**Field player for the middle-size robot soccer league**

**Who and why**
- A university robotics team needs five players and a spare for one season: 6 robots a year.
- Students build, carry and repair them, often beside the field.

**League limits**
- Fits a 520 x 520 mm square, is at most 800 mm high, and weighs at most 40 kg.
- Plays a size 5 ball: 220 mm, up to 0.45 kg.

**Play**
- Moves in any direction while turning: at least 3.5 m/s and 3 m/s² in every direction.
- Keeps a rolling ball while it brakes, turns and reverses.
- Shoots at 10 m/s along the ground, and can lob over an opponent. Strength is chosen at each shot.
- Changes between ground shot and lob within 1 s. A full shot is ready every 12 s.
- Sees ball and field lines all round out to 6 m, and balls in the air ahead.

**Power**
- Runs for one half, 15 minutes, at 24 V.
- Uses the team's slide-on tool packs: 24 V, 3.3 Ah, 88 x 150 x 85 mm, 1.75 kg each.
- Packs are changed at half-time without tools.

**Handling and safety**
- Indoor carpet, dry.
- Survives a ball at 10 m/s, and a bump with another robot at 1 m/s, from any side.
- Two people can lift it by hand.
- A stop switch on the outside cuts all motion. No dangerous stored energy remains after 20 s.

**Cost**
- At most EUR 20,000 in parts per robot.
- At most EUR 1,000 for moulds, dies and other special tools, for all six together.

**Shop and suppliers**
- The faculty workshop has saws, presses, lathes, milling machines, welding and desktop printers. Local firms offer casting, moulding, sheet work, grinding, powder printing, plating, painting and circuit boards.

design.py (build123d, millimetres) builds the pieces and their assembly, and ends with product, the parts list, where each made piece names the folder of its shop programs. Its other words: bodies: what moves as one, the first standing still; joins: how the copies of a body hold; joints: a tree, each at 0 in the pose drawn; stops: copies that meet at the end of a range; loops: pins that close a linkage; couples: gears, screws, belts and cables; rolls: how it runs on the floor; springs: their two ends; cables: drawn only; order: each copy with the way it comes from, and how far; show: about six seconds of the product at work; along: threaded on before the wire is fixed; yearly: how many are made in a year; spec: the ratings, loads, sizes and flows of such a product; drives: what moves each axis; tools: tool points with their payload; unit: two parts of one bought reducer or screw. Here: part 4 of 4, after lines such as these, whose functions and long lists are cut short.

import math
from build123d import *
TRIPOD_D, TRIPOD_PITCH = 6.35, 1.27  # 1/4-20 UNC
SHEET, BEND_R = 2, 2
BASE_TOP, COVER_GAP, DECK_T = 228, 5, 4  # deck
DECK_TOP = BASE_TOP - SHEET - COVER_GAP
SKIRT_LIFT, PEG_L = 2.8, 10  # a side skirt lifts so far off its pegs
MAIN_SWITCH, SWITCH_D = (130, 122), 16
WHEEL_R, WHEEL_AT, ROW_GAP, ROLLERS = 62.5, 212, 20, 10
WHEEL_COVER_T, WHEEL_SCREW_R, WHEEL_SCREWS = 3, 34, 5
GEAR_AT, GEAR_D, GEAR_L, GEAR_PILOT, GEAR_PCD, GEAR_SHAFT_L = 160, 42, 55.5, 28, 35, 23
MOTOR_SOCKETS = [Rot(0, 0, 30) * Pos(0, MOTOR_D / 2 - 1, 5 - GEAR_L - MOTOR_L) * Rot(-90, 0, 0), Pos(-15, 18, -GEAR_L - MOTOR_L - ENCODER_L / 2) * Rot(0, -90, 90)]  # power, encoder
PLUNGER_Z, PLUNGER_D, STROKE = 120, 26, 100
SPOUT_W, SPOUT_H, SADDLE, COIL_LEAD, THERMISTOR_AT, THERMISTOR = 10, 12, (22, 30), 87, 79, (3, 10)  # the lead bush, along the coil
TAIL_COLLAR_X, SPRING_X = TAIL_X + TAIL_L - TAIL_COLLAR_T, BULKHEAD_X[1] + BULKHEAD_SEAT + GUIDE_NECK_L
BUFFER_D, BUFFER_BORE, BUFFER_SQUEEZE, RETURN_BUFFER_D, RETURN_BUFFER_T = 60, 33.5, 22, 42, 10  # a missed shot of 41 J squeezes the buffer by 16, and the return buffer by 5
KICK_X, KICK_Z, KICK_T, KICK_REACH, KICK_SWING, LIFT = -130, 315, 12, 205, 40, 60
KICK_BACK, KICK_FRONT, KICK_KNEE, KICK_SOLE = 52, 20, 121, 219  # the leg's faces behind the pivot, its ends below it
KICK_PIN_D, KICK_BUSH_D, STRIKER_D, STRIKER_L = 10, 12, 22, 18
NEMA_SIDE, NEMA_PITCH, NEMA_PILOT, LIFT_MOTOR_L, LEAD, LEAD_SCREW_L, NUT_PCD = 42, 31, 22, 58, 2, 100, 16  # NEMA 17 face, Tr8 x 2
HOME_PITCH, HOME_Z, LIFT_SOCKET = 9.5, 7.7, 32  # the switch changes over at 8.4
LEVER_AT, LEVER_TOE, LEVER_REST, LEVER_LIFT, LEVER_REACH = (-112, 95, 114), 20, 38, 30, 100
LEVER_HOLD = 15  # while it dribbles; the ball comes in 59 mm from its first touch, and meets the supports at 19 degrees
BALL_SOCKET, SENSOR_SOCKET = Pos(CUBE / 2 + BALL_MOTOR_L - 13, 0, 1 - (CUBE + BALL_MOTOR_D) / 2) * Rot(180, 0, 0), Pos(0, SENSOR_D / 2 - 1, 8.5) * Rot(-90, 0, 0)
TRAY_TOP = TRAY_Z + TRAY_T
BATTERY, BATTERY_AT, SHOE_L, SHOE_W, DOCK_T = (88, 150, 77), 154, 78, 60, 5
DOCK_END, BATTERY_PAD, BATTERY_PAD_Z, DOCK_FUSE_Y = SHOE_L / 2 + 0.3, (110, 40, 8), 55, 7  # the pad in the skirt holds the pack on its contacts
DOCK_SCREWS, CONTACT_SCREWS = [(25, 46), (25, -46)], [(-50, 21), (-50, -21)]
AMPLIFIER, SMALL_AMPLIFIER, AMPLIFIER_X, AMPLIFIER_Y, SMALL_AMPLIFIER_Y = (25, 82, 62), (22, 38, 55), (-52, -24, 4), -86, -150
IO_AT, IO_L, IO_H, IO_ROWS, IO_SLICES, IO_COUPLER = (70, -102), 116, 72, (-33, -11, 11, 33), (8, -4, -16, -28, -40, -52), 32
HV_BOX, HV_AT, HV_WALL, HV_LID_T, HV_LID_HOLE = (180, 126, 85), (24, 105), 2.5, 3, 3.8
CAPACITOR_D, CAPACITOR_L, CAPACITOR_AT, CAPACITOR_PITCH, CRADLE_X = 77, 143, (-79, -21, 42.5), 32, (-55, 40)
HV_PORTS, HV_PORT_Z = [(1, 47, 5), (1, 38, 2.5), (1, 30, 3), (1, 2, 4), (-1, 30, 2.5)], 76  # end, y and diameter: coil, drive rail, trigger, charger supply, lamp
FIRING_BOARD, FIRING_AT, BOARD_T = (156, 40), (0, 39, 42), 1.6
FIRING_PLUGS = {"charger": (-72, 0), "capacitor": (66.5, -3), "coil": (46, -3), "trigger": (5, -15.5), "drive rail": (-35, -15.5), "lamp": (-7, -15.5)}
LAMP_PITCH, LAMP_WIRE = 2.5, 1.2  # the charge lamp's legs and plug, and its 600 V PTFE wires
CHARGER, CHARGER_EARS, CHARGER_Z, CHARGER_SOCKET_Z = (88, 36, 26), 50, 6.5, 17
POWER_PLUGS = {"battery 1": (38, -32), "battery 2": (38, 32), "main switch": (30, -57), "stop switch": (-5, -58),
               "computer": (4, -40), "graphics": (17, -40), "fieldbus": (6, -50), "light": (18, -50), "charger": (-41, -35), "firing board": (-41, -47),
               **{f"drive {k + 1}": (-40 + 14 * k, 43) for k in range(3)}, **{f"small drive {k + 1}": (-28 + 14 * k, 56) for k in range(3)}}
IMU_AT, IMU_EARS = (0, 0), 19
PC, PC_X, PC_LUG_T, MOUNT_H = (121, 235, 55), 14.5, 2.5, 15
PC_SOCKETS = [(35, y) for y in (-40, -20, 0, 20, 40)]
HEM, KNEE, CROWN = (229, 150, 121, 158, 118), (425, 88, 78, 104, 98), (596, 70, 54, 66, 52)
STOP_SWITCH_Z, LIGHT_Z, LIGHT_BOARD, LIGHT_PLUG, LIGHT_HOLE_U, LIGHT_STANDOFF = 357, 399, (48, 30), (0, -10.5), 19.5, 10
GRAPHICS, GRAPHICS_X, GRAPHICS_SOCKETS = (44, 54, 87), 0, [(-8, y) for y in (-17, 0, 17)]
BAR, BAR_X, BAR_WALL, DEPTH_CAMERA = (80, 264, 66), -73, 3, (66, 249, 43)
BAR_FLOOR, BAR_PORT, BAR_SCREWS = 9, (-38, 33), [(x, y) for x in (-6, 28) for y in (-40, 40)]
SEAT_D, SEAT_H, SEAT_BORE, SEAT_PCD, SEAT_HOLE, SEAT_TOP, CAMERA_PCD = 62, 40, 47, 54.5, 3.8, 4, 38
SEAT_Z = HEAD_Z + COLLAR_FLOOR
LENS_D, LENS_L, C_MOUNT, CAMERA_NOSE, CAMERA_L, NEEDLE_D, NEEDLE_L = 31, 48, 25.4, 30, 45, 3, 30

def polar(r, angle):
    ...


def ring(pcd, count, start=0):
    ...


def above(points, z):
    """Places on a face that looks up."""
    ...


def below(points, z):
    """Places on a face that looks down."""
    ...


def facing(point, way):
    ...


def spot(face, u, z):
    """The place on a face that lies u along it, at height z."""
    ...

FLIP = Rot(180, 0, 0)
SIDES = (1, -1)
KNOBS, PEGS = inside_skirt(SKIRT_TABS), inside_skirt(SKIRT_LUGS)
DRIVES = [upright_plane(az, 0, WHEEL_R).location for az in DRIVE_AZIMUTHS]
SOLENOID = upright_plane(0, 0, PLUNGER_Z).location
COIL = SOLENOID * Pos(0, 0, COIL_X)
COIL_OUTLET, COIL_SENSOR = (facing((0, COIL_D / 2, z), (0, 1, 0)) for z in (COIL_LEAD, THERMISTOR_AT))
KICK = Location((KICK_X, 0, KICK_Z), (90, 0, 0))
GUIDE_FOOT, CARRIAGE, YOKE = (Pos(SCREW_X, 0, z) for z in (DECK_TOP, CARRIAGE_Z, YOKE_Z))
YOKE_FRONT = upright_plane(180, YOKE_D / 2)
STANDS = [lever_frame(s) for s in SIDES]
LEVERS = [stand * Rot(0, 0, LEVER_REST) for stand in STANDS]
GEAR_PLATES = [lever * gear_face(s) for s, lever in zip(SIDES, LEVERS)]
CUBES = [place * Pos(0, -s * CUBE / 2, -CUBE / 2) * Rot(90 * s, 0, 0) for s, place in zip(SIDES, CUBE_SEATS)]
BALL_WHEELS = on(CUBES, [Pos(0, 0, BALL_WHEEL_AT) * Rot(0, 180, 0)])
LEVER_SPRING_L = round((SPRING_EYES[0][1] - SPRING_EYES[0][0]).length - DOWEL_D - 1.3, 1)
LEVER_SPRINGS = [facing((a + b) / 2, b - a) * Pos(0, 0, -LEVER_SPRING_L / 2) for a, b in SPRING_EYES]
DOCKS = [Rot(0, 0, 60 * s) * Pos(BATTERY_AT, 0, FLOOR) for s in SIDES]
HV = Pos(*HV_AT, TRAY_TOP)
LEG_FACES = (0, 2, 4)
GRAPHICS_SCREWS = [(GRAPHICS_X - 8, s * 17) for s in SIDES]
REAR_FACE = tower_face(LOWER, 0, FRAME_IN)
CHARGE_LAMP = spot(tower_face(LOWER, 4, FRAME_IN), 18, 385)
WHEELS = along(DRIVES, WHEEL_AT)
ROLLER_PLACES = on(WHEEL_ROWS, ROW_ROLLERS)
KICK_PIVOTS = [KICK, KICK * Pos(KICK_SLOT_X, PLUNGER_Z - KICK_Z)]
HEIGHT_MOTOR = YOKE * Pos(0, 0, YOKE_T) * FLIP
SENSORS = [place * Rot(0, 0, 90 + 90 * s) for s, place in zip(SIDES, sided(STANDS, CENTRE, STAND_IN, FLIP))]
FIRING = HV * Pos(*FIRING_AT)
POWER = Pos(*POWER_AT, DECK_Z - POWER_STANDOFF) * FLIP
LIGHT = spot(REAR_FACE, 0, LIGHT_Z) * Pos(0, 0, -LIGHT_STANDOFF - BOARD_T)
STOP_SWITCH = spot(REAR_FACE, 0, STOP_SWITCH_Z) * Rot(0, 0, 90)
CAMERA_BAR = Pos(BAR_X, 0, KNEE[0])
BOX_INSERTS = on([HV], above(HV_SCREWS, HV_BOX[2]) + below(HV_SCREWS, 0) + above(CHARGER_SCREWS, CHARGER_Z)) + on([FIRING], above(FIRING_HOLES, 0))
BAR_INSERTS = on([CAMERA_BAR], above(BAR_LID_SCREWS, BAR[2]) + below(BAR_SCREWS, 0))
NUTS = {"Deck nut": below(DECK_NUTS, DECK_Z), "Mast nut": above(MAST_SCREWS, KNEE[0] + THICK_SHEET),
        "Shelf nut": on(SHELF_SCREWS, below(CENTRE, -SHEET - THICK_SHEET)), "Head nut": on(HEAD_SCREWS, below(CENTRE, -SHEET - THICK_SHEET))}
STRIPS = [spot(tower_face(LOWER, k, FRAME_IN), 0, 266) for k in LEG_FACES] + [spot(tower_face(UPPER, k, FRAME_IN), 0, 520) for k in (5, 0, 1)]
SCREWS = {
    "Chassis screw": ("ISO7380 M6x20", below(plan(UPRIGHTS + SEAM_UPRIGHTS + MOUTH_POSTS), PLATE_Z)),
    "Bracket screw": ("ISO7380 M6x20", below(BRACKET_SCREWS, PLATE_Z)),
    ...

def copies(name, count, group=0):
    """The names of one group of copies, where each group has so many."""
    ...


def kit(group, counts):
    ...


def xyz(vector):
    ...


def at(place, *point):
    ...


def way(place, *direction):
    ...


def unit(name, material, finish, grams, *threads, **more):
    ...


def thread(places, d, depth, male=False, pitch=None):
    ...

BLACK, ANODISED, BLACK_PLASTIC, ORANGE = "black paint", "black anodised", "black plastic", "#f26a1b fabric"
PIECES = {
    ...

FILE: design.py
    "Drive amplifier": unit("four-quadrant PWM amplifier 60 V 25 A", "aluminium", "dark grey paint", 230, thread(below(ring(AMPLIFIER[1] / 2, 2, 90), 0), 3, 7.5)),
    "Small amplifier": unit("four-quadrant PWM amplifier 60 V 5 A", "aluminium", "dark grey paint", 80, thread(below(ring(SMALL_AMPLIFIER[1] / 2, 2, 90), 0), 3, 7.5)),
    "Terminal rail": unit("top-hat rail EN 60715, 35 x 7.5 x 116", "steel", "zinc steel", 42),
    "Fieldbus terminals": unit("EtherCAT coupler 24 V with six terminals: encoder, analogue and digital inputs and outputs", "PC", "light grey plastic", 520),
    "Capacitor": unit("electrolytic capacitor 4700 uF 450 V, screw terminals", "aluminium", "blue plastic", 1000),
    "Charger": unit("capacitor charger module 24 V to 450 V, 50 W", "aluminium", "aluminium", 160),
    "Inertial sensor": unit("inertial sensor module, USB 5 V", "aluminium", "orange paint", 20),
    "Computer": unit("industrial computer 24 V 60 W with Wi-Fi and three Ethernet ports, one with PoE", "aluminium", "aluminium", 1900),
    "Graphics module": unit("embedded graphics computer 24 V 15 W with heat sink and 12 V camera outlet", "aluminium", BLACK, 260,
                            thread(below([(x - GRAPHICS_X, y) for x, y in GRAPHICS_SCREWS], 0), 3, 7.5)),
    "Depth camera": unit("time-of-flight depth camera 12 V 15 W, USB 3", "ABS", BLACK_PLASTIC, 970, thread([FLIP], TRIPOD_D, 9, pitch=TRIPOD_PITCH)),
    "Mirror camera": unit("machine-vision colour camera, 2/3 inch, GigE with PoE, C-mount, 3 W", "aluminium", BLACK, 90, thread(above(ring(CAMERA_PCD, 4, 45), 0), 3, 6),
                          thread([Pos(0, 0, 2 * SEAT_TOP)], C_MOUNT, 6, pitch=C_MOUNT / 32)),
    "Lens": unit("C-mount lens 6 mm", "aluminium", BLACK, 70, thread([Pos()], C_MOUNT, 4, male=True, pitch=C_MOUNT / 32)),
}

WHEEL_NAMES, HANDS = ("rear wheel", "right wheel", "left wheel"), ("right", "left")
PER_WHEEL = 2 * ROLLERS
WHEEL_KIT = {"Omni wheel hub": 1, "Wheel cover": 2, "Wheel cover screw": 2 * WHEEL_SCREWS, "Roller pin": PER_WHEEL, "Axle washer": 1, "Axle screw": 1, "Wheel shaft": 1,
             "Key": 3, "Coupling": 1, "Coupling set screw": 1, "Drive motor shaft": 1, "Wheel bearing inner": 2}
LEVER_KIT = {"Ball lever": 1, "Lever shaft": 1, "Lever clip": 1, "Lever set screw": 1, "Potentiometer rotor": 1, "Gear plate": 1,
             "Gear plate dowel": 2, "Gear plate screw": 2, "Ball motor": 1, "Ball motor screw": 4, "Cable clip": 1, "Clip screw": 1}
BODIES = {
    "chassis": ["Base plate-1"],
    **{name: kit(k, WHEEL_KIT) for k, name in enumerate(WHEEL_NAMES)},
    **{f"roller {n + 1}": kit(n, {"Roller": 1, "Roller bush": 1}) for n in range(len(ROLLER_PLACES))},
    "plunger": kit(0, {"Plunger core": 1, "Plunger nose": 1, "Plunger tail": 1, "Plunger stud": 2}) + kit(1, {"Kick pivot": 1, "Kick clip": 2}),
    "lead screw": ["Lead screw-1"],
    "carriage": kit(0, {"Carriage": 1, "Carriage bush": 4, "Lead nut": 1, "Lead nut screw": 4, "Kick pivot": 1, "Kick clip": 2}),
    "kick lever": kit(0, {"Kick lever": 1, "Striking pin": 1, "Kick bush": 2}),
    **{f"{hand} lever": [*kit(k, LEVER_KIT), f"Anchor post-{2 * k + 2}"] for k, hand in enumerate(HANDS)},
    **{f"{hand} ball wheel": kit(k, {"Ball wheel": 1, "Ball tyre": 1, "Ball wheel set screw": 1, "Ball motor shaft": 1}) for k, hand in enumerate(HANDS)},
}


def joined(how, name, count, *hosts):
    """Joins so many copies to each host in turn."""
    return [[copy, host, how] for k, host in enumerate(hosts) for copy in copies(name, count, k)]


LEGS, LEVER_STANDS = ("Rear tower leg-1", "Right tower leg-1", "Left tower leg-1"), ("Right lever stand-1", "Left lever stand-1")
JOINS = [
    *joined("glue", "Side bumper", 1, "Right skirt-1", "Left skirt-1"), ["Rear bumper-1", "Rear skirt-1", "glue"],
    *joined("glue", "Battery pad", 1, "Right skirt-1", "Left skirt-1"), ["Capacitor pad-1", "High voltage lid-1", "glue"],
    *joined("press", "Bracket dowel", 6, "Base plate-1"), *joined("press", "Post dowel", 8, "Base plate-1"), *joined("press", "Frame dowel", 8, "Base plate-1"),
    *joined("press", "Skirt peg", 4, "Base plate-1"), *joined("press", "Deck dowel", 2, *copies("Bulkhead", 2)),
    *joined("glue", "Coil cheek", 2, "Coil tube-1"), ["Lead bush-1", "Coil cheek-2", "glue"], ["Coil thermistor-1", "Lead bush-1", "glue"],
    *joined("press", "Battery fuse", 1, *copies("Dock contact", 2)),  # its blades are pushed into the socket's sprung jaws
    *joined("press", "Wheel bearing inner", 2, *copies("Wheel shaft", 3)),
    *joined("press", "Wheel bearing outer", 2, *copies("Bearing housing", 3)),
    *joined("overmould", "Roller", 1, *copies("Roller bush", len(ROLLER_PLACES))),
    *joined("press", "Kick bush", 2, "Kick lever-1"), *joined("press", "Carriage bush", 4, "Carriage-1"), *joined("press", "Guide rod", 2, "Guide foot-1"),
    ["Solenoid coil-1", "Coil tube-1", "glue"], ["Plunger buffer-1", "Bulkhead-2", "glue"], ["Return buffer-1", "Bulkhead-1", "glue"],
    *joined("press", "Lever bush", 2, *LEVER_STANDS), *joined("press", "Stop pin", 2, *LEVER_STANDS), *joined("press", "Lever stop", 1, *copies("Stop pin", 4)[::2]),
    *joined("press", "Lever buffer", 1, *copies("Stop pin", 4)[1::2]), *joined("glue", "Lever buffer", 1, *LEVER_STANDS),
    *joined("press", "Anchor post", 1, LEVER_STANDS[0], "Ball lever-1", LEVER_STANDS[1], "Ball lever-2"), *joined("press", "Gear plate dowel", 2, *copies("Gear plate", 2)),
    *joined("glue", "Ball tyre", 1, *copies("Ball wheel", 2)),
    *joined("snap", "Deck grommet", 2, "Deck-1"), ["Front grommet-1", "Deck-1", "snap"], ["Shelf grommet-1", "Tower shelf-1", "snap"],
    ["Fieldbus terminals-1", "Terminal rail-1", "snap"],
    *joined("press", "Box insert", len(BOX_INSERTS), "High voltage box-1"), *joined("press", "Bar insert", len(BAR_INSERTS), "Camera bar-1"),
    *(join for name, host in zip(NUTS, ("Deck-1", "Tower mast-1", "Tower shelf-1", "Head plate-1")) for join in joined("press", name, len(NUTS[name]), host)),
    *joined("press", "Knob nut", len(KNOBS), "Deck-1"), *joined("press", "Light standoff", 2, LEGS[0]), ["Stop switch-1", LEGS[0], "snap"], ["Charge lamp-1", LEGS[2], "glue"],
    *joined("glue", "Hook and loop strip", 1, *LEGS, *["Tower mast-1"] * 3),
    *joined("sew", "Hook and loop strip", 3, "Lower shirt-1", "Upper shirt-1"), ["Shirt top-1", "Upper shirt-1", "sew"],
    ["Clear tube-1", "Tube ring-1", "glue"], ["Mirror cap-1", "Clear tube-1", "glue"], ["Glare needle-1", "Mirror-1", "glue"],
]


def hinge(name, parent, place, **more):
    return {"name": name, "type": "hinge", "on": parent, "moves": name, "at": at(place, 0, 0, 0), "axis": way(place), **more}


JOINTS = [
    *(hinge(name, "chassis", place) for name, place in zip(WHEEL_NAMES, WHEELS)),
    *(hinge(f"{hand} lever", "chassis", place, range=[0, LEVER_LIFT]) for hand, place in zip(HANDS, STANDS)),
    *(hinge(f"{hand} ball wheel", f"{hand} lever", place) for hand, place in zip(HANDS, BALL_WHEELS)),
    {"name": "plunger", "type": "slide", "on": "chassis", "moves": "plunger", "at": [0, 0, PLUNGER_Z], "axis": [-1, 0, 0], "range": [0, STROKE], "after": {"kick height": 0}},
    {"name": "kick height", "type": "slide", "on": "chassis", "moves": "carriage", "at": at(CARRIAGE, 0, 0, 0), "axis": [0, 0, 1], "range": [-LIFT, 0]},
    hinge("lead screw", "chassis", YOKE),
    hinge("kick lever", "carriage", KICK * FLIP, range=[0, KICK_SWING]),
    *(hinge(f"roller {n + 1}", WHEEL_NAMES[n // PER_WHEEL], place) for n, place in enumerate(ROLLER_PLACES)),
]

# Supply rails
#   24 V battery: two packs of 3.3 Ah in parallel, changed as a pair; each lead has a 30 A fuse at both ends. The main switch closes the 70 A relay K1 on the power board.
#   24 V logic, 5 A, behind K1: computer, graphics module (12 V for the depth camera), fieldbus terminals (5 V for encoders and potentiometers), rear light.
#   24 V drive, 15 A mean and 60 A peak, behind the 70 A relay K2: through 15 A each the drive amplifiers; through 7.5 A the small ones; through 5 A charger and firing board.
#     The stop switch precharges the rail and then closes K2; opened, it drops K2 and tells the fieldbus. Braking current returns to the packs through a diode.
#   450 V kick, 180 A peak, for up to 14 ms: the charger fills the capacitor, and the firing board switches it onto the coil through a fuse.
#     Without the drive rail the firing board empties the capacitor to 60 V in 15 s. The capacitor itself feeds the charge lamp.
#   0 V is common to all rails, and bonded to the frame by the power board's pillars.
# Drive amplifiers 1 to 3 feed the left, right and rear wheel; small amplifiers 1 to 3 the left and right ball wheel and the kick height. No axis has a brake.
# The fieldbus terminals give the set values and the trigger, and read encoders, potentiometers, home switch, stop switch, the capacitor's voltage
# and the coil's thermistor, which bars kicks above 80 C.

SUPPLY, SET_VALUE, OUTPUT = -1, 0, 1  # an amplifier's sockets
RED, GREY, DARK, GREEN = "red rubber", "grey rubber", "black rubber", "green rubber"
BEND_DIAMETERS = 3.5


def power_plug(name):
    return POWER * Pos(*POWER_PLUGS[name], BOARD_T)


def firing_plug(name):
    return FIRING * Pos(*FIRING_PLUGS[name], BOARD_T)


def amplifier_plug(k, socket):
    y, size = (AMPLIFIER_Y, AMPLIFIER) if k < 3 else (SMALL_AMPLIFIER_Y, SMALL_AMPLIFIER)
    return Pos(AMPLIFIER_X[k % 3], y + socket * size[1] / 3, TRAY_TOP + size[2] + 1)


def terminal(module, row):
    return Pos(IO_AT[0] + IO_ROWS[row], IO_AT[1] + (*IO_SLICES, IO_COUPLER)[module], TRAY_TOP + IO_H - 3)


def motor_plug(k, socket):
    return DRIVES[k] * Pos(0, 0, GEAR_AT) * MOTOR_SOCKETS[socket] * Pos(0, 0, 1)


def computer_plug(k):
    return Pos(PC_X, 0, DECK_TOP + MOUNT_H) * Pos(*PC_SOCKETS[k], PC[2] + 1)


def graphics_plug(k):
    return Pos(GRAPHICS_X, 0, KNEE[0]) * Pos(*GRAPHICS_SOCKETS[k], GRAPHICS[2] + 1)


def charger_plug(end):
    return HV * facing((FIRING_AT[0] + end * (CHARGER[0] / 2 + 1), FIRING_AT[1], CHARGER_Z + CHARGER_SOCKET_Z), (end, 0, 0))


def capacitor_screw(pole):
    return HV * Pos(*CAPACITOR_AT) * facing((CAPACITOR_L + 5, 0, pole * CAPACITOR_PITCH / 2), (1, 0, 0))


def dock_lead(k):
    return DOCKS[k] * Pos(CONTACT_SCREWS[0][0], -DOCK_FUSE_Y, DOCK_T + 10)


def ball_motor_plug(k):
    return CUBES[k] * BALL_SOCKET * Pos(0, 0, 1)


def sensor_plug(k):
    return SENSORS[k] * SENSOR_SOCKET * Pos(0, 0, 1)


def height_motor_plug(y):
    return HEIGHT_MOTOR * facing((NEMA_SIDE / 2 + 1, y, -LIFT_SOCKET), (1, 0, 0))


def cable(d, finish, start, lead, turns, tail, end, moving=()):
    """It runs straight out of one socket for the lead, round its turns, and into the other after the tail. Its first points may ride on a body."""
    points = [start.position, (start * Pos(0, 0, lead)).position, *map(Vector, turns), (end * Pos(0, 0, tail)).position, end.position]
    ways = [(b - a).normalized() for a, b in zip(points, points[1:])]
    run = [(points[0], ways[0])]
    for corner, before, after in zip(points[1:], ways, ways[1:]):
        back = BEND_DIAMETERS * d * math.tan(math.radians(before.get_angle(after)) / 2)
        run += [(corner - before * back, before), (corner + after * back, after)] if back > 1 else [(corner, before)]
    run.append((points[-1], ways[-1]))
    return {"d": d, "finish": finish, "through": [[body, xyz(point), xyz(heading)] for body, (point, heading) in zip([*moving, *["chassis"] * len(run)], run)]}


def lamp_wire(pole, finish):
    """Down through the front grommet, across behind the kick lever, and into the box's notch, where one wire lies on the other.

    Each wire's joint and the lamp's leg are sleeved right up to the lamp; the sleeves aren't drawn.
    """
    aside, y, z = -pole * LAMP_PITCH / 2, HV_AT[1] + HV_PORTS[-1][1], TRAY_TOP + HV_PORT_Z - pole * LAMP_WIRE / 2
    turns = [(-60 + aside, -70, 362), (-66 + aside, -52, 330), (-78 + aside, -53, z), (-73, -35, z), (-73, -25, z), (-73, y, z), (-50, y, z)]
    plug = firing_plug("lamp") * Pos(aside, 0)
    return cable(LAMP_WIRE, finish, CHARGE_LAMP * Pos(aside, 0, -SHEET - 5) * FLIP, 11, turns, 20 - pole * LAMP_WIRE / 2, plug)


CABLES = [
    cable(7, RED, dock_lead(0), 30, [(86, 41, 76), (158, 46, 100), (165, 40, 150)], 40, power_plug("battery 1")),  # right battery
    cable(7, RED, dock_lead(1), 44, [(96, -63, 81), (158, -45, 81), (158, -44, 142)], 60, power_plug("battery 2")),  # left battery
    cable(5, DARK, amplifier_plug(0, OUTPUT), 23, [(-40, -23, 206), (-36, -31, 117)], 9, motor_plug(2, 0)),  # left wheel motor
    cable(5, DARK, amplifier_plug(1, OUTPUT), 23, [(-6, 36, 206), (-6, 36, 126)], 11, motor_plug(1, 0)),  # right wheel motor
    cable(5, DARK, amplifier_plug(2, OUTPUT), 23, [(30, -29, 206)], 45, motor_plug(0, 0)),  # rear wheel motor
    cable(5, RED, power_plug("drive 1"), 31, [(141, -96, 170), (132, -92, 214)], 30, amplifier_plug(0, SUPPLY)),  # drive amplifier 1 supply
    cable(5, RED, power_plug("drive 2"), 37, [(153, -137, 169), (140, -130, 208), (20, -150, 209)], 18, amplifier_plug(1, SUPPLY)),  # drive amplifier 2 supply
    cable(5, RED, power_plug("drive 3"), 18, [(169, -74, 183), (79, -111, 207), (45, -126, 212)], 18, amplifier_plug(2, SUPPLY)),  # drive amplifier 3 supply
    cable(5, RED, COIL * COIL_OUTLET, 34, [(144, 43, 165), (146, 121, 168), (123, 155, 198)], 27, firing_plug("coil")),  # coil
    cable(4, RED, power_plug("charger"), 34, [(141, 98, 168), (137, 107, 196), (92, 107, 195), (104, 117, 167), (106, 144, 144)], 21, charger_plug(1)),  # charger supply
    cable(3, RED, charger_plug(-1), 36, [(-60, 118, 188)], 27, firing_plug("charger")),  # charger output
    cable(3, RED, capacitor_screw(1), 13, [(106, 88, 200), (100, 135, 192)], 26, firing_plug("capacitor") * Pos(0, 4)),  # capacitor plus
    cable(3, DARK, capacitor_screw(-1), 14, [(108, 97, 183), (100, 128, 188)], 22, firing_plug("capacitor") * Pos(0, -4)),  # capacitor minus
    cable(5, DARK, CAMERA_BAR * facing((DEPTH_CAMERA[0] / 2 - 3, *BAR_PORT), (1, 0, 0)), 35, [(-8, -53, 500), (-8, -53, 536)], 23, graphics_plug(0)),  # depth camera
    cable(5, GREEN, Pos(0, 0, SEAT_Z + SEAT_H - SEAT_TOP - CAMERA_L - 1) * FLIP, 45, [(50, 5, 563), (50, 6, 410)], 59, computer_plug(3)),  # mirror camera
    cable(5, GREEN, graphics_plug(1), 23, [(49, 0, 536)], 60, computer_plug(2)),  # graphics link
    cable(5, GREEN, computer_plug(1), 23, [(92, -35, 312)], 50, terminal(6, 3)),  # fieldbus
    cable(4, RED, graphics_plug(2), 19, [(61, 10, 526), (57, -4, 402), (111, 42, 272), (112, 26, 167)], 36, power_plug("graphics")),  # graphics supply
    cable(4, RED, computer_plug(4), 20, [(109, 31, 312), (109, 22, 272), (109, 21, 171)], 32, power_plug("computer")),  # computer supply
    cable(4, DARK, height_motor_plug(3), 20, [(-28, -54, 375), (-82, -58, 375), (-82, -58, 204), (-74, -128, 204)], 30, amplifier_plug(5, OUTPUT)),  # height motor
    cable(4, DARK, ball_motor_plug(1), 15, [(-183.8, -116.9, 173.6), (-152.8, -128.3, 147.7), (-96, -150, 178)], 23, amplifier_plug(3, OUTPUT), ["left lever"] * 6),  # left ball motor and tachometer
    cable(4, DARK, ball_motor_plug(0), 15, [(-183.8, 116.9, 173.6), (-152.8, 128.3, 147.7), (-83, 158, 192), (-72, 122, 213.8), (-72, 60, 213.8), (-72, -25, 211), (-92, -50, 206), (-86, -142, 208)], 34, amplifier_plug(4, OUTPUT), ["right lever"] * 6),  # right ball motor and tachometer
    cable(3, RED, power_plug("small drive 1"), 18, [(132, -82, 199), (36, -159, 217)], 17, amplifier_plug(3, SUPPLY)),  # small amplifier 1 supply
    cable(3, RED, power_plug("small drive 2"), 18, [(139, -78, 201), (112, -106, 209), (37, -158, 200)], 12, amplifier_plug(4, SUPPLY)),  # small amplifier 2 supply
    cable(3, RED, power_plug("small drive 3"), 18, [(164, -71, 195), (135, -105, 194), (77, -162, 195)], 11, amplifier_plug(5, SUPPLY)),  # small amplifier 3 supply
    cable(3, RED, power_plug("fieldbus"), 39, [(135, -70, 160), (130, -80, 206)], 18, terminal(6, 2)),  # fieldbus supply and stop signal
    cable(3, GREY, motor_plug(0, 1), 22, [(25, -40, 203)], 14, terminal(0, 2)),  # rear wheel encoder
    cable(3, GREY, motor_plug(1, 1), 16, [(16, 37, 211), (16, -50, 211)], 22, terminal(0, 1)),  # right wheel encoder
    cable(3, GREY, motor_plug(2, 1), 14, [(-44, -34, 100), (33, -36, 205)], 17, terminal(0, 0)),  # left wheel encoder
    cable(3, GREY, height_motor_plug(-3), 26, [(-22, -60, 373), (-68, -62, 373), (-74, -63, 218), (-56, -70, 226)], 33, terminal(1, 1)),  # height encoder
    cable(3, GREY, amplifier_plug(2, SET_VALUE), 20, [], 14, terminal(3, 0)),  # drive amplifier 3 set value
    cable(3, GREY, amplifier_plug(1, SET_VALUE), 18, [], 29, terminal(3, 1)),  # drive amplifier 2 set value
    cable(3, GREY, amplifier_plug(0, SET_VALUE), 22, [(14, -78, 205)], 16, terminal(3, 2)),  # drive amplifier 1 set value
    cable(3, GREY, amplifier_plug(3, SET_VALUE), 17, [], 14, terminal(5, 0)),  # small amplifier 1 set value
    cable(3, GREY, amplifier_plug(4, SET_VALUE), 32, [], 15, terminal(5, 1)),  # small amplifier 2 set value
    cable(3, GREY, amplifier_plug(5, SET_VALUE), 41, [], 19, terminal(5, 2)),  # small amplifier 3 set value
    cable(2.5, GREY, sensor_plug(1), 70, [(-53, -98, 195), (-32, -98, 201)], 12, terminal(4, 0)),  # left potentiometer
    cable(2.5, GREY, sensor_plug(0), 56, [(-73, 98, 182), (-73, -37, 182), (-73, -98, 204)], 15, terminal(4, 1)),  # right potentiometer
    cable(2, GREY, YOKE * spot(YOKE_FRONT, 0, HOME_Z) * facing((0.8, 9.2, 3.2), (0, 1, 0)), 9, [(-94, -53, 352), (-84, -64, 207), (-76, -100, 207)], 18, terminal(2, 0)),  # home switch
    lamp_wire(1, RED),  # charge lamp anode
    lamp_wire(-1, DARK),  # charge lamp cathode
    cable(2, GREY, COIL * COIL_SENSOR * Pos(0, 0, THERMISTOR[1]), 56, [(48, -80, 208)], 18, terminal(2, 1)),  # coil thermistor
    cable(3, GREY, firing_plug("trigger"), 33, [(65, 135, 194), (129, 135, 197), (120, 110, 176), (120, 12, 190), (81, -20, 202)], 18, terminal(1, 2)),  # trigger and capacitor voltage
    cable(2.5, RED, firing_plug("drive rail"), 33, [(38, 144, 197), (138, 143, 196), (145, 90, 177)], 27, power_plug("firing board")),  # firing board supply
    cable(3, DARK, Pos(*MAIN_SWITCH, BASE_TOP - 33) * FLIP, 21, [], 29, power_plug("main switch")),  # main switch
    cable(3, DARK, STOP_SWITCH * Pos(0, 0, -17) * FLIP, 12, [(98, 13, 265), (98, 32, 173)], 30, power_plug("stop switch")),  # stop switch
    cable(2.5, RED, LIGHT * Pos(*LIGHT_PLUG) * FLIP, 17, [(66, 14, 301), (102, 15, 301), (102, 21, 163)], 42, power_plug("light")),  # rear light
    cable(3, GREY, Pos(*IMU_AT, DECK_TOP) * facing((18, 0, 6), (1, 0, 0)), 62, [(80, -37, 227), (80, -37, 308)], 16, computer_plug(0)),  # inertial sensor
]

# Order of assembly

UP, DOWN, FRONT, REAR, RIGHT, LEFT = [0, 0, 1], [0, 0, -1], [-1, 0, 0], [1, 0, 0], [0, 1, 0], [0, -1, 0]


def put(names, source=None, travel=40, **more):
    return {"put": [names] if isinstance(names, str) else names, **({"from": source, "travel": travel} if source else {}), **more}


def group(name, *steps):
    return {"group": name, "steps": list(steps)}


def fit(name, places=None, part=0, parts=1, travel=40):
    """Steps that bring fasteners in along their axes, those that are parallel together."""
    places = places or SCREWS[name][1]
    count, steps = len(places) // parts, {}
    for copy, place in zip(copies(name, count, part), places[part * count:]):
        steps.setdefault(tuple(way(place)), []).append(copy)
    return [put(names, list(source), travel) for source, names in steps.items()]


def drive_steps(k):
    out, back, top, n = way(DRIVES[k]), way(DRIVES[k], 0, 0, -1), way(DRIVES[k], 1, 0, 0), k + 1
    # A roller is moulded onto its bush, not slid on
    rollers = [group(f"roller {r + 1}", put(f"Roller bush-{r + 1}"), put(f"Roller-{r + 1}", way(ROLLER_PLACES[r]))) for r in range(k * PER_WHEEL, n * PER_WHEEL)]
    for r, roller in enumerate(rollers, k * PER_WHEEL):
        roller["steps"].append(put(f"Roller pin-{r + 1}", way(ROLLER_PLACES[r])))
    rows = [step for row, side in enumerate((out, back)) for step in (
        *(put(f"@{roller['group']}", side) for roller in rollers[row * ROLLERS:][:ROLLERS]),
        put(f"Wheel cover-{2 * k + row + 1}", side), *fit("Wheel cover screw", part=2 * k + row, parts=6))]
    keys, bearings = copies("Key", 3, k), [kit(2 * k + b, {"Wheel bearing outer": 1, "Wheel bearing inner": 1}) for b in (0, 1)]
    return [
        *rollers,
        group(f"omni wheel {n}", put(f"Omni wheel hub-{n}"), *rows),
        group(f"axle {n}", put(f"Wheel shaft-{n}"), put(bearings[0], back), put(f"Bearing spacer-{n}", out), put(bearings[1], out), put(keys[1:], top)),
        group(f"bearing unit {n}", put(f"Bearing housing-{n}"), put(f"@axle {n}", out, 70), put(f"Circlip-{n}", out)),
        group(f"gear motor {n}", put([f"Drive motor-{n}", f"Drive motor shaft-{n}"]), put(keys[0], top), put(f"Coupling-{n}", out), *fit("Coupling set screw", part=k, parts=3)),
        group(f"drive unit {n}", put(f"Motor bracket-{n}"), put(f"@gear motor {n}", back, 60), *fit("Gearhead screw", part=k, parts=3), put(f"@bearing unit {n}", out, 60),
              *fit("Housing screw", part=k, parts=3), put(f"@omni wheel {n}", out, 70), put(f"Axle washer-{n}", out), *fit("Axle screw", part=k, parts=3)),
        put(f"@drive unit {n}", UP, 150),
    ]


def lever_steps(k):
    s, n, both = SIDES[k], k + 1, dict(part=k, parts=2)
    out, back, tip = way(STANDS[k], 0, 0, s), way(STANDS[k], 0, 0, -s), way(GEAR_PLATES[k], 0, 0, -1)
    bushes = copies("Lever bush", 2, k)
    return [
        group(f"ball wheel {n}", put(f"Ball wheel-{n}"), put(f"Ball tyre-{n}", way(CUBES[k]))),
        group(f"gear plate {n}", put(f"Gear plate-{n}"), put(copies("Gear plate dowel", 2, k), way(GEAR_PLATES[k]))),
        group(f"ball drive {n}", put(f"Ball lever-{n}"), put(f"@gear plate {n}", tip), *fit("Gear plate screw", **both), put([f"Ball motor-{n}", f"Ball motor shaft-{n}"], tip),
              *fit("Ball motor screw", **both), put(f"@ball wheel {n}", way(CUBES[k])), *fit("Ball wheel set screw", **both),
              put(f"Cable clip-{n}", out), *fit("Clip screw", part=k, parts=3)),
        group(f"ball lever {n}", put(LEVER_STANDS[k]), put(bushes[0], out), put(bushes[1], back), put(copies("Stop pin", 2, k), out), put([f"Lever stop-{n}", f"Lever buffer-{n}"], out),
              put(f"Lever shaft-{n}", out, 60), put(f"Lever clip-{n}", way(LEVERS[k], -1, 0, 0)), put(f"@ball drive {n}", out), *fit("Lever set screw", **both),
              put(copies("Anchor post", 2, k), out), put(f"Lever spring-{n}", out), put([f"Lever potentiometer-{n}", f"Potentiometer rotor-{n}"], back),
              *fit("Potentiometer screw", **both), put(f"Ball support-{n}", back), put(f"Shoulder screw-{n}", back)),
        put(f"@ball lever {n}", UP, 220),
    ]


ORDER = [
    put("Base plate-1"), put(kit(0, {"Bracket dowel": 6, "Post dowel": 8, "Frame dowel": 8, "Skirt peg": 4}), UP),
    *(step for k in range(3) for step in drive_steps(k)), *fit("Bracket screw"),
    # The coil is wound on its tube between the cheeks, not slid on
    group("coil", put("Coil tube-1"), put("Coil cheek-1", FRONT), put("Solenoid coil-1", REAR, 110), put("Coil cheek-2", REAR), put("Lead bush-1", UP), put("Coil thermistor-1", UP),
          put("Coil shell-1", FRONT, 120), put("Coil end plate-1", FRONT), put("Coil end plate-2", REAR)),
    group("plunger", put("Plunger core-1"), put("Plunger stud-1", FRONT), put("Plunger stud-2", REAR), put("Plunger tail-1", REAR), put("Plunger spring-1", FRONT, 170)),
    group("solenoid", put("Bulkhead-1"), put("Stack ring-1", REAR), put("Plunger guide-1", REAR), put("@coil", REAR), put("Plunger guide-2", REAR), put("Bulkhead-2", REAR),
          put(copies("Deck dowel", 4), UP), put("Plunger buffer-1", REAR), put("Return buffer-1", FRONT), put("@plunger", REAR, 100), put("Plunger nose-1", FRONT, 130)),
    put("@solenoid", UP, 150), *fit("Bulkhead screw"),
    put(copies("Battery dock", 2), UP), *fit("Dock screw"), put(copies("Dock contact", 2), UP), *fit("Contact screw"), put(copies("Battery fuse", 2), UP),
    group("high voltage box", put("High voltage box-1"), *fit("Box insert", BOX_INSERTS, travel=60)),
    group("kicker tray", put("Kicker tray-1"), put(copies("Tray post", 3), DOWN), *fit("Tray screw", parts=2), put("@high voltage box", UP), *fit("Box screw"),
          put("Charger-1", UP, 100), *fit("Charger screw", travel=100), put("Capacitor-1", UP, 100), put("Firing board-1", UP, 60), *fit("Firing board screw", travel=60)),
    group("amplifier tray", put("Amplifier tray-1"), put(copies("Tray post", 3, 1), DOWN), *fit("Tray screw", part=1, parts=2), put("Terminal rail-1", UP), *fit("Rail screw"),
          put("Fieldbus terminals-1", UP), put(copies("Drive amplifier", 3) + copies("Small amplifier", 3), UP), *fit("Amplifier screw")),
    put("@kicker tray", UP, 220), put("@amplifier tray", UP, 220), *fit("Post screw"),
    # The lid goes on when the box's leads lie in their notches
    group("high voltage lid", put("High voltage lid-1"), put("Capacitor pad-1", DOWN)), put("@high voltage lid", UP), *fit("Box lid screw"),
    put(copies("Mouth post", 2), UP, 220),
    *(step for k in range(2) for step in lever_steps(k)), *fit("Stand screw"),
    put(copies("Upright", 4) + copies("Seam upright", 2), UP, 220), *fit("Chassis screw"),
    group("deck", put("Deck-1"), *fit("Deck nut", NUTS["Deck nut"]), put(copies("Knob nut", 4) + copies("Board standoff", 4), DOWN), *fit("Standoff screw"), put("Power board-1", DOWN),
          *fit("Power board screw"), put([*copies("Deck grommet", 2), "Front grommet-1"], UP), put("Cable clip-3", DOWN), *fit("Clip screw", part=2, parts=3)),
    put("@deck", UP, 80), *fit("Deck screw"),
    group("guide", put("Guide foot-1"), put(copies("Guide rod", 2), UP), *fit("Rod foot screw")),
    put("@guide", UP), *fit("Guide foot screw", travel=130),
    group("carriage", put("Carriage-1"), put(copies("Carriage bush", 2), DOWN), put(copies("Carriage bush", 2, 1), UP)),
    group("height drive", put(["Height motor-1", "Lead screw-1", "Lead nut-1"]), put("Guide yoke-1", DOWN, 110), *fit("Height motor screw", travel=110),
          put("Home switch-1", FRONT), *fit("Home switch screw"), put("@carriage", DOWN, 100), *fit("Lead nut screw", travel=90)),
    put("@height drive", UP, 110), *fit("Rod screw", travel=80),
    group("kick lever", put("Kick lever-1"), put("Kick bush-1", LEFT), put("Kick bush-2", RIGHT), put("Striking pin-1", FRONT)),
    put("@kick lever", FRONT, 200), put(copies("Kick pivot", 2), LEFT, 45), put(copies("Kick clip", 4), FRONT),
    put("Kicker hood-1", FRONT, 90), *fit("Hood screw", travel=90), *fit("Hood foot screw", travel=90),
    # Amplifiers and terminals are plugged through the deck's windows before the computer goes on
    put("Inertial sensor-1", UP), *fit("Inertial sensor screw"), put(copies("Rubber mount", 4), UP), put("Computer-1", path=[[0, 0, 20], [200, 0, 0]]), *fit("Computer screw", travel=70),
    group("rear leg", put(LEGS[0]), put(copies("Light standoff", 2), xyz(REAR_FACE.z_dir)), put("Light board-1", xyz(-REAR_FACE.z_dir)), *fit("Light board screw"),
          put("Stop switch-1", xyz(REAR_FACE.z_dir))),
    group("left leg", put(LEGS[2]), put("Charge lamp-1", way(CHARGE_LAMP, 0, 0, -1))),
    group("camera seat", put("Camera seat-1"), put("Mirror camera-1", DOWN, 60), *fit("Camera screw"), put("Lens-1", UP)),
    group("mirror", put("Mirror cap-1"), put("Mirror-1", DOWN), *fit("Mirror screw"), put("Glare needle-1", DOWN)),
    group("tube", put("Tube ring-1"), put("Clear tube-1", UP), put("@mirror", UP, 60)),
    group("mirror unit", put("Tube collar-1"), put("@camera seat", UP), *fit("Seat screw"), put("@tube", UP, 110), *fit("Ring set screw")),
    group("head", put("Head plate-1"), *fit("Head nut", NUTS["Head nut"], travel=10), put("@mirror unit", UP), *fit("Collar screw")),
    group("mast", put("Tower mast-1"), *fit("Mast nut", NUTS["Mast nut"], travel=10)),
    group("camera bar", put("Camera bar-1"), *fit("Bar insert", BAR_INSERTS), put("Depth camera-1", UP, 70), put("Depth camera screw-1", DOWN), put("Camera bar lid-1", UP),
          *fit("Bar lid screw")),

    group("tower", put("Tower shelf-1"), *fit("Shelf nut", NUTS["Shelf nut"], travel=10), put(["Shelf grommet-1", "Graphics module-1"], UP), *fit("Graphics screw"), put("@mast", UP, 120),
          *fit("Mast screw"), put("@camera bar", FRONT, 80), *fit("Bar screw"), put("@head", FRONT, 140), *fit("Head plate screw"),
          *(put(leg, xyz((*polar(1, 60 * k), 0)), 90) for k, leg in zip(LEG_FACES, ("@rear leg", LEGS[1], "@left leg"))), *fit("Shelf screw")),
    put("@tower", UP, 200), *fit("Tower foot screw"),
    group("top cover", put("Top cover-1"), put("Main switch-1", UP), put("Main switch nut-1", DOWN)),
    put(copies("Cover spacer", 4), UP), put("@top cover", path=[[0, 0, 175], [380, 0, 0]]), *fit("Top cover screw"),
    put("Rear skirt-1", REAR, 80), *fit("Skirt screw"), put("Rear bumper-1", REAR, 80),
    *(put(f"Battery-{k + 1}", way(dock, 1, 0, 0), 130) for k, dock in enumerate(DOCKS)),
    *(group(f"{hand} skirt", put(f"{hand.title()} skirt-1"), put(f"Side bumper-{k + 1}", [0, SIDES[k], 0], 80), put(f"Battery pad-{k + 1}", way(DOCKS[k], -1, 0, 0)))
      for k, hand in enumerate(HANDS)),
    *(put(f"@{hand} skirt", path=[[0, 0, SKIRT_LIFT], [0, 180 * s, 0]]) for s, hand in zip(SIDES, HANDS)), put(copies("Star knob", 4), UP),
    # The shirts are wrapped round the tower, the upper one with its top already sewn on
    *fit("Hook and loop strip", STRIPS), put("Lower shirt-1", in_place="wound"), put("Upper shirt-1", in_place="wound"), put("Shirt top-1", UP, 200),
    put("Marker disc-1", UP), *fit("Marker screw"),
]

product = {
    "name": "Middle-size league soccer robot",
    "yearly": 6,  # one team: five players and a spare
    "pieces": PIECES,
    "bodies": BODIES,
    "joins": JOINS,
    "joints": JOINTS,
    "stops": [
        {"joint": "plunger", "at": 0, "between": ["Plunger nose-1", "Return buffer-1"]},
        {"joint": "plunger", "at": STROKE - BUFFER_SQUEEZE, "between": ["Plunger tail-1", "Plunger buffer-1"]},  # the rest of the stroke squeezes the buffer
        {"joint": "kick height", "at": 0, "between": ["Carriage-1", "Guide yoke-1"]},
        {"joint": "kick height", "at": -LIFT, "between": ["Carriage-1", "Guide foot-1"]},
        *({"joint": f"{hand} lever", "at": lift, "between": [f"Ball lever-{k + 1}", stop]}
          for k, hand in enumerate(HANDS) for lift, stop in zip((0, LEVER_LIFT), kit(k, {"Lever stop": 1, "Lever buffer": 1}))),
    ],
    "couples": [{"follows": "lead screw", "drive": "kick height", "ratio": -360 / LEAD, "between": ["Lead screw-1", "Lead nut-1"], "unit": True}],
    "loops": [{"type": "slot", "between": ["kick lever", "plunger"], "at": at(KICK_PIVOTS[1], 0, 0, 0), "axis": RIGHT, "along": UP}],
    "rolls": {"along": FRONT, "wheels": [[WHEEL_NAMES[k], *copies("Roller", PER_WHEEL, k)] for k in (1, 2)]},
    "springs": [
        {"copy": "Plunger spring-1", "from": ["chassis", at(SOLENOID, 0, 0, SPRING_X)], "to": ["plunger", at(SOLENOID, 0, 0, TAIL_COLLAR_X)]},
        *({"copy": f"Lever spring-{k + 1}", "from": ["chassis", at(place, 0, 0, 0)], "to": [f"{hand} lever", at(place, 0, 0, LEVER_SPRING_L)]}
          for k, (hand, place) in enumerate(zip(HANDS, LEVER_SPRINGS))),
    ],
    "drives": [
        *({"joint": name, "by": kit(k, {"Drive motor": 1, "Drive motor shaft": 1}), "rated": 1.7, "peak": 5, "speed": 3600} for k, name in enumerate(WHEEL_NAMES)),
        *({"joint": f"{hand} ball wheel", "by": kit(k, {"Ball motor": 1, "Ball motor shaft": 1}), "rated": 0.12, "peak": 0.5, "speed": 10000} for k, hand in enumerate(HANDS)),
        {"joint": "kick height", "by": ["Height motor-1", "Lead screw-1"], "rated": 110, "peak": 250, "speed": 70},
        # The solenoid's force is the mean and the peak of one pulse; it has no steady rating
        {"joint": "plunger", "by": ["Solenoid coil-1", "Plunger core-1"], "rated": 430, "peak": 880, "speed": 9100},
    ],
    "tools": [{"on": "Striking pin-1", "at": at(KICK, KICK_FRONT - STRIKER_L, -KICK_REACH, 0), "payload_kg": 0.45}],  # a size 5 ball
    "cables": CABLES,
    "order": ORDER,
    "show": [
        {"move": {"roll": 400}, "seconds": 1.2},
        {"move": {"right lever": LEVER_HOLD, "left lever": LEVER_HOLD, "right ball wheel": 540, "left ball wheel": -540}, "seconds": 1},
        {"move": {"rear wheel": 360, "right ball wheel": 1080, "left ball wheel": -1080}, "seconds": 1.2},
        {"move": {"kick height": -LIFT, "plunger": 0}, "light": True, "seconds": 1},
        {"move": {"kick height": -LIFT, "plunger": STROKE}, "seconds": 0.4},
        {"move": {"kick height": -LIFT, "plunger": 0, "right lever": 0, "left lever": 0}, "seconds": 0.6},
        {"move": {"kick height": 0, "plunger": 0}, "seconds": 0.9},
    ],
    "spec": {"grams": 36000, "volts": 24, "run_hours": 0.25},  # one half of a match
}
